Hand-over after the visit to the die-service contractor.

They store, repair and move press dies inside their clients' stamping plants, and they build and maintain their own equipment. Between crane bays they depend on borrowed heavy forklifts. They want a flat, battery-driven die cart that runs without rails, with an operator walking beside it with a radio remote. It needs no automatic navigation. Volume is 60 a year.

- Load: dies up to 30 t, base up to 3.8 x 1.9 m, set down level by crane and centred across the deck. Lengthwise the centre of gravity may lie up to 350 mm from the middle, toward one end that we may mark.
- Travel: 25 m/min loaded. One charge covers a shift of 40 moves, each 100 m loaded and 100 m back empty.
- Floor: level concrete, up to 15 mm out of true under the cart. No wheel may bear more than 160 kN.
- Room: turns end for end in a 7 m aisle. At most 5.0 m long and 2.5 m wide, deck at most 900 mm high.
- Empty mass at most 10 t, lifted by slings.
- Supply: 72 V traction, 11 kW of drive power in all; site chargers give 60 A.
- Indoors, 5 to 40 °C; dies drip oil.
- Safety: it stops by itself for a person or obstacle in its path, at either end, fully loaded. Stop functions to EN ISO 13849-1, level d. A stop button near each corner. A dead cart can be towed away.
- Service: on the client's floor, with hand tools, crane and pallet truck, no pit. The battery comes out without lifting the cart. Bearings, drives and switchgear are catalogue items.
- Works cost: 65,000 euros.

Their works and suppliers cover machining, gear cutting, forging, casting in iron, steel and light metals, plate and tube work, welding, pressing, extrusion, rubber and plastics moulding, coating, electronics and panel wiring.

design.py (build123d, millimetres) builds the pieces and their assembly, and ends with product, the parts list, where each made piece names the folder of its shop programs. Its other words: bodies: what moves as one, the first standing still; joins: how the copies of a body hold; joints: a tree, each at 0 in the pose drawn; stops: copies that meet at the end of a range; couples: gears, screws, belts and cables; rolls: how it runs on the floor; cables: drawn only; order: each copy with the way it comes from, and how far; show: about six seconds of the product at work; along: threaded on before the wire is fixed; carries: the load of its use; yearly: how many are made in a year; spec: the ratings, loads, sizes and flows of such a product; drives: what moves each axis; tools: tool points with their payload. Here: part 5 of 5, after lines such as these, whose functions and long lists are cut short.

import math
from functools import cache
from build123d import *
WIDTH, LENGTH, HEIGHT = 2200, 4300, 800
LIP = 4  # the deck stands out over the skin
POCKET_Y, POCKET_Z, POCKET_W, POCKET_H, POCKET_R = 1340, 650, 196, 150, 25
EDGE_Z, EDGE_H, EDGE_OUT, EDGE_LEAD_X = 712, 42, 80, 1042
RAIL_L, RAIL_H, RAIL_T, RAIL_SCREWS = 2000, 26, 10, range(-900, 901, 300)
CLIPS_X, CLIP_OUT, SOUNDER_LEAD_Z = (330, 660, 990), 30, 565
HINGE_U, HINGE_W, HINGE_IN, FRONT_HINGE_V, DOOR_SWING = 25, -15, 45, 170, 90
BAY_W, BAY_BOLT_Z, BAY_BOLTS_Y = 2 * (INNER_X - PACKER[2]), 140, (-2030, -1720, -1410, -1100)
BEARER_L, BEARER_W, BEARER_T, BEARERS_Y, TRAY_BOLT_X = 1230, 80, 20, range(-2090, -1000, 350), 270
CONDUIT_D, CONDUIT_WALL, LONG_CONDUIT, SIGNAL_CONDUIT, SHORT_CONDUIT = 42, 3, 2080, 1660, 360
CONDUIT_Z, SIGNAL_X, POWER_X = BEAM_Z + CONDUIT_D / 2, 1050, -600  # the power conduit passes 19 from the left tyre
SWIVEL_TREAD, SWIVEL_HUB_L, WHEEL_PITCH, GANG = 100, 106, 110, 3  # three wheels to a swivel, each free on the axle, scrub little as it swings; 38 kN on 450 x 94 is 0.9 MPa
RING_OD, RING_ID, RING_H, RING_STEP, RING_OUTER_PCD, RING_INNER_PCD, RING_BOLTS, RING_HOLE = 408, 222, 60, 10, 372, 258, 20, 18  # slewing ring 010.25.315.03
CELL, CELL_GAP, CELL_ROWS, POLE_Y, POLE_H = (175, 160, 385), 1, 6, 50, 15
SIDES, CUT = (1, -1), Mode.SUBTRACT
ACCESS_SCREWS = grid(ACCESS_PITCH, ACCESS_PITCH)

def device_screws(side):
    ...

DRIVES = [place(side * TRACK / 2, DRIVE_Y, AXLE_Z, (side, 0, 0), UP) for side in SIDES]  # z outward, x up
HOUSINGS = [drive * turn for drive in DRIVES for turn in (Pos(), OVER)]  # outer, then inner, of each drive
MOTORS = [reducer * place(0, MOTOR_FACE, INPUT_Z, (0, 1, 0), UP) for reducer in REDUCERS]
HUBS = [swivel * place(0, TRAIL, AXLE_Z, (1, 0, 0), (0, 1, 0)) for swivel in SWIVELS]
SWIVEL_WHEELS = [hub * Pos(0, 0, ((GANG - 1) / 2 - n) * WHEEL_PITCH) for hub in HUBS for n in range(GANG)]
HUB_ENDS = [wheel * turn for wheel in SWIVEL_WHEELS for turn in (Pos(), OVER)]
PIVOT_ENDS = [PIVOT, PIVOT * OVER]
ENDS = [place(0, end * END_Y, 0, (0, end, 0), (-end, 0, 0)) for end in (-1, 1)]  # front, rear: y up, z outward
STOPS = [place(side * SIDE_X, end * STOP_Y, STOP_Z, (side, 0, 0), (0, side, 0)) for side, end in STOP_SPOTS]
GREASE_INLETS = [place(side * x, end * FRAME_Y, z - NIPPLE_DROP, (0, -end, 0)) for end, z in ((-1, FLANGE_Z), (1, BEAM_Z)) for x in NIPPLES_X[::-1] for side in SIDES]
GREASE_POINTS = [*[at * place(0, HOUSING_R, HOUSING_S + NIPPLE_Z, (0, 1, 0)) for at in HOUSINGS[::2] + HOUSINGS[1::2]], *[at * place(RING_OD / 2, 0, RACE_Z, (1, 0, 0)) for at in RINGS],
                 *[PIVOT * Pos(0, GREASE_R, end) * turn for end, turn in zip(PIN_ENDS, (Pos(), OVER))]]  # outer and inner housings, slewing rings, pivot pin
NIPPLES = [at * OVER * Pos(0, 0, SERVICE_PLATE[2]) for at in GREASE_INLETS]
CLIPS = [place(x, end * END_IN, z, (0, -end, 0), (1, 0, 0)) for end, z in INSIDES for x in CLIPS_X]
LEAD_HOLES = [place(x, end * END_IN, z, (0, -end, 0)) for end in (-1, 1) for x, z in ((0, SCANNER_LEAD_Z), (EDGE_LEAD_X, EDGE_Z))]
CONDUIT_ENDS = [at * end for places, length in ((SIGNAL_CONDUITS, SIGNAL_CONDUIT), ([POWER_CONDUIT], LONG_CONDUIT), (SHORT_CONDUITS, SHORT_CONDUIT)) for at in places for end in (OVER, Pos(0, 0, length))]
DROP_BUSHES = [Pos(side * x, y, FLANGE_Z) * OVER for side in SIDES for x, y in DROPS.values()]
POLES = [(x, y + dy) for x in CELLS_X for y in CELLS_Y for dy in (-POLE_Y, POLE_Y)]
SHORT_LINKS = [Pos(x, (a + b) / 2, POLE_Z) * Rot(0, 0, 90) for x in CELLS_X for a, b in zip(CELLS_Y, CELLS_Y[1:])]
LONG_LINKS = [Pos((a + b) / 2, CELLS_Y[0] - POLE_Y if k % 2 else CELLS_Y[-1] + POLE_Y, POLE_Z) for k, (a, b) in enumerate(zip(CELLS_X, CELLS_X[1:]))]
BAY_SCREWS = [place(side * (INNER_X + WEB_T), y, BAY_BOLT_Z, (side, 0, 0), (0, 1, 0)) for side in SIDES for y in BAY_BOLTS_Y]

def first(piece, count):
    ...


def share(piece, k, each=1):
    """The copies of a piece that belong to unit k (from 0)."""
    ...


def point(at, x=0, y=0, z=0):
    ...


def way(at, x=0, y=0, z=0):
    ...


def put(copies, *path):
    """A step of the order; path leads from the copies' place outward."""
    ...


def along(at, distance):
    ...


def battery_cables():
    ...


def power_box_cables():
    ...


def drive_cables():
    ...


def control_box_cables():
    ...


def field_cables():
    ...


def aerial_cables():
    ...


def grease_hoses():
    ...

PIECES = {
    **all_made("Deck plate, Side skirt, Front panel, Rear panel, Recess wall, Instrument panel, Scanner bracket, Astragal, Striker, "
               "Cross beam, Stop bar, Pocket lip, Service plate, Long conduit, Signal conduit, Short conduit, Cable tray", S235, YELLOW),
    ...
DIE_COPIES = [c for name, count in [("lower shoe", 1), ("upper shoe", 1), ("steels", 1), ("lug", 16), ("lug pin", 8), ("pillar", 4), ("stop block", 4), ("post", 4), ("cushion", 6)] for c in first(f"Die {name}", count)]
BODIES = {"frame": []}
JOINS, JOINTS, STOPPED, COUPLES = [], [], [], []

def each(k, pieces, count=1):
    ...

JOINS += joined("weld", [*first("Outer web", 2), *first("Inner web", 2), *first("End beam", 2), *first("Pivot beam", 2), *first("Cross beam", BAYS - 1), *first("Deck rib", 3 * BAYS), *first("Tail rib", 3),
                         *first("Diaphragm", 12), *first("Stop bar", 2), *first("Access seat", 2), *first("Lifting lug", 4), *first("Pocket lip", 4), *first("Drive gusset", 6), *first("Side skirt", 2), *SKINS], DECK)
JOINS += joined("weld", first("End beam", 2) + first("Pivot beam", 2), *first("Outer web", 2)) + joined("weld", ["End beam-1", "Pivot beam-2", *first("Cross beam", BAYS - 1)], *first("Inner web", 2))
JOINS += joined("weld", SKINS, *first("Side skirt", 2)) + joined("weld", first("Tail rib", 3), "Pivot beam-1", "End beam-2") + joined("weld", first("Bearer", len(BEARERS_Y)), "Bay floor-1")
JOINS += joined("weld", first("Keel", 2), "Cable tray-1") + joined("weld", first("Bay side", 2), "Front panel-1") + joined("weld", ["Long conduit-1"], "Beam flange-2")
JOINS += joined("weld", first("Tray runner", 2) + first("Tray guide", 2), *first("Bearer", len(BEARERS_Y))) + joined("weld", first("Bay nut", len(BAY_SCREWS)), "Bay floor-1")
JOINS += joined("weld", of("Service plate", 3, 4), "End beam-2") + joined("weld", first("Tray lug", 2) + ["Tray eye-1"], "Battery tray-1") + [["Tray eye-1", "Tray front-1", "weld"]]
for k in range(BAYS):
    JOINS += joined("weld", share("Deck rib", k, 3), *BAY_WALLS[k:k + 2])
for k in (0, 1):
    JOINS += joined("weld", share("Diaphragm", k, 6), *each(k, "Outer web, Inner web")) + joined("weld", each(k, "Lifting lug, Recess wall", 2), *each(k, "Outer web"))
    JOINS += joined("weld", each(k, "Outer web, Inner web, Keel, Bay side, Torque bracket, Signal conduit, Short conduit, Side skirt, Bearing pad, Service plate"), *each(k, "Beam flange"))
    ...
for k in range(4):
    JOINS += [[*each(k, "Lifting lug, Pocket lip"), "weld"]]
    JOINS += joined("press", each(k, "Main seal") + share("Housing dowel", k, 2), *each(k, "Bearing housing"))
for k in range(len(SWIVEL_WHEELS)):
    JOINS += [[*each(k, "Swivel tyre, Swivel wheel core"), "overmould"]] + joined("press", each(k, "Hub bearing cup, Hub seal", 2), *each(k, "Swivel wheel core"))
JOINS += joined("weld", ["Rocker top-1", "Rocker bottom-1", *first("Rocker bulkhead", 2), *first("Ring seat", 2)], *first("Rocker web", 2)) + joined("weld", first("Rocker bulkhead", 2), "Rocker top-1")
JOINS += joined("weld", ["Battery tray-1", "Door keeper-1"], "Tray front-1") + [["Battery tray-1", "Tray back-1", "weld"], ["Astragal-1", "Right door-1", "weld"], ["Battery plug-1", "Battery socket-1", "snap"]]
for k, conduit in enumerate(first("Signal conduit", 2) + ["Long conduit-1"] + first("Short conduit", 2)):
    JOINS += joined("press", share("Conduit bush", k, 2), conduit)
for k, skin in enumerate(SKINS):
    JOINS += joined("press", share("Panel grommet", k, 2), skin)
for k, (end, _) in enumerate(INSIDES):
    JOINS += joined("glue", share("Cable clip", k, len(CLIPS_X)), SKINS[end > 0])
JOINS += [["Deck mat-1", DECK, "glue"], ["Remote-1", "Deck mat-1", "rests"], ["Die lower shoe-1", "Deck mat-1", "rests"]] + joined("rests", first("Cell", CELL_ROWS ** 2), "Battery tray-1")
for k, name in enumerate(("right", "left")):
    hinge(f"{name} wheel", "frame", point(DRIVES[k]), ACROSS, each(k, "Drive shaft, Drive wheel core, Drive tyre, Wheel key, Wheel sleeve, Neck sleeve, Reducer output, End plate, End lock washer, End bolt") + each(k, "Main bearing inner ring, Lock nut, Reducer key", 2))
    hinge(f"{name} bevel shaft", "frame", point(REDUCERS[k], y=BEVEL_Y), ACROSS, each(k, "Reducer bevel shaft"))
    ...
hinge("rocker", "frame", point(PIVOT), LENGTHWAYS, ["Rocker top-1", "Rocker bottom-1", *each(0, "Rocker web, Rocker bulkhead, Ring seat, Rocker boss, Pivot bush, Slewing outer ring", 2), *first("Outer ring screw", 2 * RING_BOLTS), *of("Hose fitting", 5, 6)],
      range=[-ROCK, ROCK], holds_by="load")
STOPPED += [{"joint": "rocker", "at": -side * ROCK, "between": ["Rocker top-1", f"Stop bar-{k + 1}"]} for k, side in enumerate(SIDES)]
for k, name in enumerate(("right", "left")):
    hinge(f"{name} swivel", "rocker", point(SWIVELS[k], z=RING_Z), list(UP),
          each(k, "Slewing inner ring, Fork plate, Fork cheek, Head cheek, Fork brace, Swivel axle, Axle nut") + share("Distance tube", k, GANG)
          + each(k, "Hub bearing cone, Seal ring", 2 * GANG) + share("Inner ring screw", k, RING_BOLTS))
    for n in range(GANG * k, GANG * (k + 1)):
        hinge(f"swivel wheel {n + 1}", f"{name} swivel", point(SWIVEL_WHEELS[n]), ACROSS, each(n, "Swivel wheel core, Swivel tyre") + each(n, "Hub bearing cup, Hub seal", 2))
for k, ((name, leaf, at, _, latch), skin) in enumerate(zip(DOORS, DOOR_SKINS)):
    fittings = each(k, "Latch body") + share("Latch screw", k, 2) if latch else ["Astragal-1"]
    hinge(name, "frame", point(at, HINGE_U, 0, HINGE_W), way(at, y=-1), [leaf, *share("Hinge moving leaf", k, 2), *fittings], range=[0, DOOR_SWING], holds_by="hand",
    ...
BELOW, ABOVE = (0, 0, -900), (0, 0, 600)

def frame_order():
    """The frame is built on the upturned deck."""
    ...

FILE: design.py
def drive_order(k):
    drive, motor, name = DRIVES[k], MOTORS[k], ("right", "left")[k]
    yield {"group": f"{name} drive wheel", "steps": [put(each(k, "Drive wheel core")), put(each(k, "Drive tyre")) | {"in_place": "poured"}]}
    yield {"group": f"{name} open cover", "steps": [put(each(k, "Open cover")), put(each(k, "Neck seal"), along(drive, 100))]}
    steps = [put(each(k, "Drive shaft")), put(each(k, "Wheel key"), ABOVE), put([f"@{name} drive wheel"], along(drive, 500)), put(each(k, "Wheel sleeve"), along(drive, 300))]
    for n, closing in ((2 * k, [each(k, "Blind cover")]), (2 * k + 1, [each(k, "Neck sleeve"), [f"@{name} open cover"]])):
        out = along(HOUSINGS[n], 450)
        yield {"group": f"housing {n + 1}", "steps": [put(each(n, "Bearing housing")), put(each(n, "Main seal"), along(HOUSINGS[n], 150)), put(share("Housing dowel", n, 2), ABOVE)]}
        steps += [put(copies, out) for copies in ([f"@housing {n + 1}"], each(n, "Main bearing outer ring, Main bearing inner ring"), each(n, "Lock nut"), *closing, share("Cover bolt", n, 6))]
        steps += [put(each(k + 2 * (n % 2), "Hose fitting"), way(HOUSINGS[n], y=300))]
    steps += [put([key], move) for key, move in zip(share("Reducer key", k, 2), (ABOVE, BELOW))]
    steps += [put(each(k, pieces), along(drive, -400)) for pieces in ("Reducer housing, Reducer output, Reducer bevel shaft, Reducer lay shaft, Reducer input", "End plate", "End lock washer", "End bolt")]
    steps += [put(copies, along(motor, 600)) for copies in (each(k, "Motor stator, Motor rotor"), share("Motor bolt", k, 4), each(k, "Brake body, Brake disc, Brake lever"), share("Brake screw", k, 3), each(k, "Encoder body, Encoder hub"), share("Encoder screw", k, 2))]
    steps += [put(each(k, piece), along(motor, 200)) for piece in ("Release sensor", "Sensor nut")]
    steps += [put(each(k, "Torque arm, Encoder set screw"), ABOVE), put(share("Arm bolt", k, 4) + each(k, "Buffer"), ABOVE)]
    yield {"group": f"{name} drive", "steps": steps}
    yield put([f"@{name} drive"], BELOW)
    for copies in (share("Foot washer", k, 8), share("Foot bolt", k, 8), each(k, "Buffer tube"), each(k + 2, "Buffer"), each(k, "Buffer washer"), each(k, "Hanger bolt")):
        yield put(copies, BELOW)


def rocker_order():
    for k, hub in enumerate(SWIVEL_WHEELS):
        steps = [put(each(k, "Swivel wheel core")), put(each(k, "Swivel tyre")) | {"in_place": "poured"}]
        for n in (2 * k, 2 * k + 1):
            steps += [put(each(n, pieces), along(HUB_ENDS[n], 150)) for pieces in ("Hub bearing cup, Hub bearing cone", "Hub seal", "Seal ring")]
            steps += [put(each(k, "Distance tube"), along(hub, -200))] * (n == 2 * k)
        yield {"group": f"swivel wheel {k + 1}", "steps": steps}
    for k, hub in enumerate(HUBS):
        yield {"group": f"swivel {k + 1}", "steps": [
            put(each(k, "Fork plate")), put(each(k, "Fork cheek, Head cheek"), BELOW), put(each(k, "Fork brace"), BELOW),
            *[put([f"@swivel wheel {GANG * (k + 1) - n}"], BELOW) for n in range(GANG)], put(each(k, "Swivel axle"), along(hub, 460)), put(each(k, "Axle nut"), along(hub, -100)),
            put(each(k, "Slewing outer ring, Slewing inner ring"), ABOVE), put(share("Inner ring screw", k, RING_BOLTS), ABOVE), put(each(k + 4, "Hose fitting"), along(GREASE_POINTS[k + 4], 100))]}
    rear = (0, 600, 0)
    yield {"group": "rocker beam", "steps": [
        put(["Rocker web-2"]), put(first("Rocker bulkhead", 2) + ["Rocker bottom-1"], rear), put(first("Ring seat", 2) + ["Rocker top-1"], rear), put(["Rocker web-1"], rear),
        *[put(each(k, piece), along(at, 150)) for piece in ("Rocker boss", "Pivot bush") for k, at in enumerate(PIVOT_ENDS)],
        put(["@swivel 1"], BELOW), put(["@swivel 2"], BELOW), put(first("Outer ring screw", 2 * RING_BOLTS), ABOVE)]}
    yield put(["@rocker beam"], BELOW)
    yield put(first("Pivot shim", 2), BELOW)
    yield put(["Pivot pin-1"], (0, 1100, 0))
    yield put(["Keeper plate-1"], (0, 0, 20), (0, 60, 0), BELOW)
    yield put(first("Keeper bolt", 2), (0, 60, 0), BELOW)
    for copy, at in zip(first("Hose fitting", 16)[6:] + first("Grease nipple", 6) + first("Pivot nipple", 2), GREASE_POINTS[6:] + GREASE_INLETS + NIPPLES):
        yield put([copy], along(at, 20), BELOW)


def electrics_order():
    for k, at in enumerate(CONDUIT_ENDS):
        x, y, _ = point(at, z=30)
        pocket = math.copysign(POCKET_Y + math.copysign(60, abs(y) - POCKET_Y), y)
        by_pocket = [(0, 0, 2 * CONDUIT_D), (0, pocket - y, 0), (0, 0, POCKET_Z - CONDUIT_Z - 2 * CONDUIT_D), (math.copysign(200, x), 0, 0)]
        yield put(each(k, "Conduit bush"), along(at, 30), *([(100, 0, 0), (0, -130, 0), BELOW] if x == POWER_X else by_pocket))
    yield put(first("Flange bush", len(DROP_BUSHES)), BELOW)
    for k, at in enumerate(LEAD_HOLES):
        yield put(each(k, "Panel grommet"), along(at, 30))
    for k, at in reversed(list(enumerate(CLIPS))):
        yield put(each(k, "Cable clip"), along(at, 10), (CLIPS_X[0] + 100 - point(at)[0], 0, 0), BELOW)
    inside = [["Control plate-1", "Terminal strip-1", "Safety relay-1", "Converter-1", "Receiver-1"],
              ["Power plate-1", "Terminal strip-2", "Isolator-1", "Fuse holder-1", "Charge fuse-1", "Charge socket-1", "Precharge resistor-1", *each(0, "Contactor, Motor controller", 2)]]
    screws = first("Device screw", len(device_screws(1)) + len(device_screws(-1)))
    for k, side in enumerate(SIDES):
        out, back = (side * 200, 0, 0), (-side * 200, 0, 0)
        steps = [put(each(k, "Box shell")), put(each(k, "Box back"), back), put(share("Window grommet", k, 3), back), *[put([copy], (0, end * 100, 0)) for copy, end in zip(share("Lead grommet", k, 2), (-1, 1))],
                 put(inside[k][:1], ABOVE), put(share("Plate screw", k, 4), BELOW), put(inside[k][1:], ABOVE), put(screws[len(device_screws(1)):] if k else screws[:len(device_screws(1))], ABOVE),
                 put(each(k, "Box seal"), out), put(each(k, "Release body, Release handle"), (0, 100, 0), ABOVE), put(each(k, "Release nut"), (0, -100, 0))]
        steps += [put(copies, ABOVE) for copies in (first("Board spacer", 6), ["Control board-1"], first("Board screw", 6))] * (k == 0)
        yield {"group": f"box {k + 1}", "steps": steps}
        yield put([f"@box {k + 1}"], BELOW)
        yield put(share("Box bolt", k, 4) + each(k, "Beacon"), BELOW)
        yield put(share("Beacon screw", k, 2), BELOW)
        yield {"group": f"instruments {k + 1}", "steps": [put(each(k, "Instrument panel")), put(each(k, "Battery gauge, Fault lamp, Ready lamp, Key switch"), out), put(each(k, "Gauge nut") + share("Lamp nut", k, 3), back)]}
        yield put([f"@instruments {k + 1}"], out)
        yield put(share("Panel screw", k, 4) + each(k, "Aerial"), out)
        yield put(each(k, "Aerial nut"), (-side * 20, 0, 0), BELOW)
    for k, at in enumerate(STOPS):
        yield put(each(k, "Stop button body, Stop button head, Stop button contacts"), along(at, 100))
    for k, at in enumerate(ENDS):
        for copies in (each(k, "Edge rail"), share("Rail screw", k, len(RAIL_SCREWS)), each(k, "Safety edge"), each(k, "Scanner housing, Scanner optics")):
            yield put(copies, along(at, 150))
        yield put(share("Scanner screw", k, 2), BELOW)
    yield put(["Sounder-1"], (0, -100, 0), BELOW)
    yield put(first("Sounder screw", 2), (0, -150, 0), BELOW)


def battery_order():
    ahead, cells = (0, -1200, 0), first("Cell", CELL_ROWS ** 2)
    yield {"group": "battery", "steps": [
        put(["Battery tray-1"]), put(["Tray front-1", "Tray back-1"], ABOVE), put(["Door keeper-1", "Tray eye-1"], ahead), put(first("Tray lug", 2), ABOVE), *[put([cell], ABOVE) for cell in cells],
        put(first("Short link", len(SHORT_LINKS)) + first("Long link", len(LONG_LINKS)) + first("Cable lug", 2) + ["Pack fuse-1"], ABOVE), put(first("Pole bolt", len(POLES)), ABOVE),
        put(["Battery socket-1"], ahead), put(first("Socket screw", 2), ahead), put(["Battery plug-1"], (-200, 0, 0))]}
    yield {"group": "battery bay", "steps": [
        put(["Bay floor-1"]), put(first("Bearer", len(BEARERS_Y)), ABOVE), put(each(0, "Tray runner, Tray guide", 2) + first("Bay nut", len(BAY_SCREWS)), ABOVE),
        put(["@battery"], ahead), put(first("Tray washer", 2), ABOVE), put(first("Tray bolt", 2), ABOVE)]}
    yield put(["@battery bay"], (0, 0, -100), (0, 15, 0), BELOW)
    yield put(first("Bay packer", 2), BELOW)
    for k, side in enumerate(SIDES):
        yield put(share("Bay bolt", k, len(BAY_BOLTS_Y)), (side * 80, 0, 0), BELOW)
        yield put(each(k, "Catch bolt"), (side * 230, 0, 0), BELOW)


# Supply rails
#   72 V, 36 cells, 450 Ah; 180 A rated and 360 A for seconds: a 200 A fuse in the pack, battery plug, 50 mm2 pair, isolator, 200 A fuse, two contactors in series, both motor controllers.
#     A 220 ohm resistor across the contactors keeps the controllers' capacitors charged, and passes 0.3 A at most. Their logic is fed from the fuse's 10 A tap.
#     The charge socket, 60 A, lies ahead of the contactors, on 16 mm2 leads and an 80 A fuse. The rail floats; nothing returns through the frame.
#   24 V, 12.5 A, from the converter on the fuse's 10 A tap to the board, whose rail bears all of that. Each branch has a fuse there, of a quarter of it or less:
#     1 A each for logic, receiver, scanners and drive contacts, alarms, and fault lamps with the watchdog; 3.15 A for the safety relay with its sensors, the ready lamps and both contactor coils (0.55 A each).
#   24 V safe, 4.2 A, from the rail through the safety relay's contacts and back, on 1.5 mm2: both brake coils (2.1 A each), on a 3.15 A fuse each.
#   5 V, 0.1 A, from the board's regulator: its microcontroller.
# Loads and inputs
#   Motors, 90 A rated and 180 A peak: one 200 A controller each, by a 35 mm2 pair for the armature and a 2.5 mm2 pair for the field, over the cable tray.
#   Encoders: one output to their motor's controller, and one to the safety relay, 6 cores each. Controllers: speed and direction from the board, 4 cores; their ready and standstill contacts, in series, back to it by the strips.
#   Brakes: a switch and a 55 V clamp each on the board, 2 x 1.5 mm2. Sounder, beacons and fault lamps: a switch each, by the terminal strips.
#   Into the safety relay, which drops both contactors and both brakes: four stop buttons and the remote's stop (two channels), both edges (8k2), both scanners' stop outputs,
#     both brakes' release sensors (4 cores each, over the cable tray), the key switches, the charger's interlock, the contactors' mirror contacts, and the board's watchdog pulse.
#     It starts again only from a key's reset position, and not while either brake is held off by hand.
#     No command mutes a guard: both edges and both scanners act in either direction. After a stop, and once both encoders show standstill, a key's reset bridges the one end that is tripped
#     for 500 mm at 3 m/min, so that the cart can back off; either wheel turning toward that end, or faster, stops it again.
#   Scanners: by the right conduits; their warning outputs go to the board. Gauges, lamps and key switches: through the box beams to the strips. Aerials: a coaxial lead each to the receiver.
# Stopping, loaded: the brakes bite within 0.1 s and slow cart and rotors by 0.8 m/s2. From 25 m/min that takes 150 mm, and the scanners' stop field is 300 deep.
#   Their warning field, 1500 deep, slows the cart to 6 m/min; an edge then trips within 8 mm and stops it in 16 more, short of the hood.
#   In a spin the board holds the wheels to 5 m/min, and the safety relay stops the cart above 6; the tail, then at 0.39 m/s, stops in 110 mm.
# Sheathed leads in the box beams run in corrugated sleeve, and all cables and hoses are tied down; sleeves and ties are left out
CABLES = [*battery_cables(), *power_box_cables(), *drive_cables(), *control_box_cables(), *field_cables(), *aerial_cables(), *grease_hoses()]

# The rated load is set down level, with its centre at the deck's middle or up to 400 behind it; ahead of the drive axle the empty cart takes 4.2 t m before the skids meet the floor.
PAYLOAD_KG = 30000
product = {
    "name": "BWP-30T trackless battery die cart",
    "yearly": 60,
    "pieces": PIECES,
    "bodies": BODIES,
    "joins": JOINS,
    "joints": JOINTS,
    "stops": STOPPED,
    "couples": COUPLES,
    # 5.5 kW at 1500 rpm is 35 N m; through 144:1 at 85% that is 4250 N m, up to 14.7 m/min. The peak is twice that, at 180 A.
    # Faster, the field is weakened at the same power: 2550 rpm is 25 m/min, with 2500 N m. Loaded, rolling takes 850 N m a wheel, and 2100 with 3 s to full speed, the rotors included.
    # Starting a spin, at a friction of 0.6: rolling 850, the drive treads' scrub 1900 and the swivels' 3100 make 5850 N m with the load in the middle;
    # with the load 400 aft, 850, 1550 and 4600 make 7000. Once the swivels have swung, a spin takes 3300.
    "drives": [{"joint": f"{name} wheel", "by": each(k, "Motor stator, Motor rotor"), "rated": 4250, "peak": 8500, "speed": 106, "brake": True} for k, name in enumerate(("right", "left"))],
    "tools": [{"on": "Deck mat-1", "at": [0, 0, HEIGHT], "payload_kg": PAYLOAD_KG}],
    "rolls": {"along": [0, -1, 0], "wheels": [["right wheel", "Drive tyre-1"], ["left wheel", "Drive tyre-2"], *[[f"swivel wheel {n}", f"Swivel tyre-{n}"] for n in range(1, len(SWIVEL_WHEELS) + 1)]]},
    "carries": [{"on": ["Deck mat-1"], "newtons": round(9.81 * PAYLOAD_KG)}],
    "cables": CABLES,
    "order": [*frame_order(), *drive_order(0), *drive_order(1), *rocker_order(), *electrics_order(), *battery_order(),
              put(first("Access cover", 2), ABOVE), put(first("Access screw", 2 * len(ACCESS_SCREWS)), ABOVE), put(["Deck mat-1"], ABOVE), put(["Remote-1"], ABOVE), put(DIE_COPIES, ABOVE)],
    "show": [{"move": {"roll": 1000}, "seconds": 2.4},
             {"move": {"right swivel": 180, "left swivel": 180}, "seconds": 1},
             {"move": {"roll": 0}, "seconds": 2.4},
             {"move": {"left door latch": 90, "control hatch latch": 90}, "seconds": 0.4},
             {"move": {"left door": DOOR_SWING, "control hatch": DOOR_SWING}, "seconds": 0.7},
             {"move": {"right door": DOOR_SWING}, "seconds": 0.6}],
    "spec": {"size": [LENGTH + 2 * (EDGE_OUT - LIP), None, None], "grams": 8_800_000, "volts": 72, "watts": 11000},
}
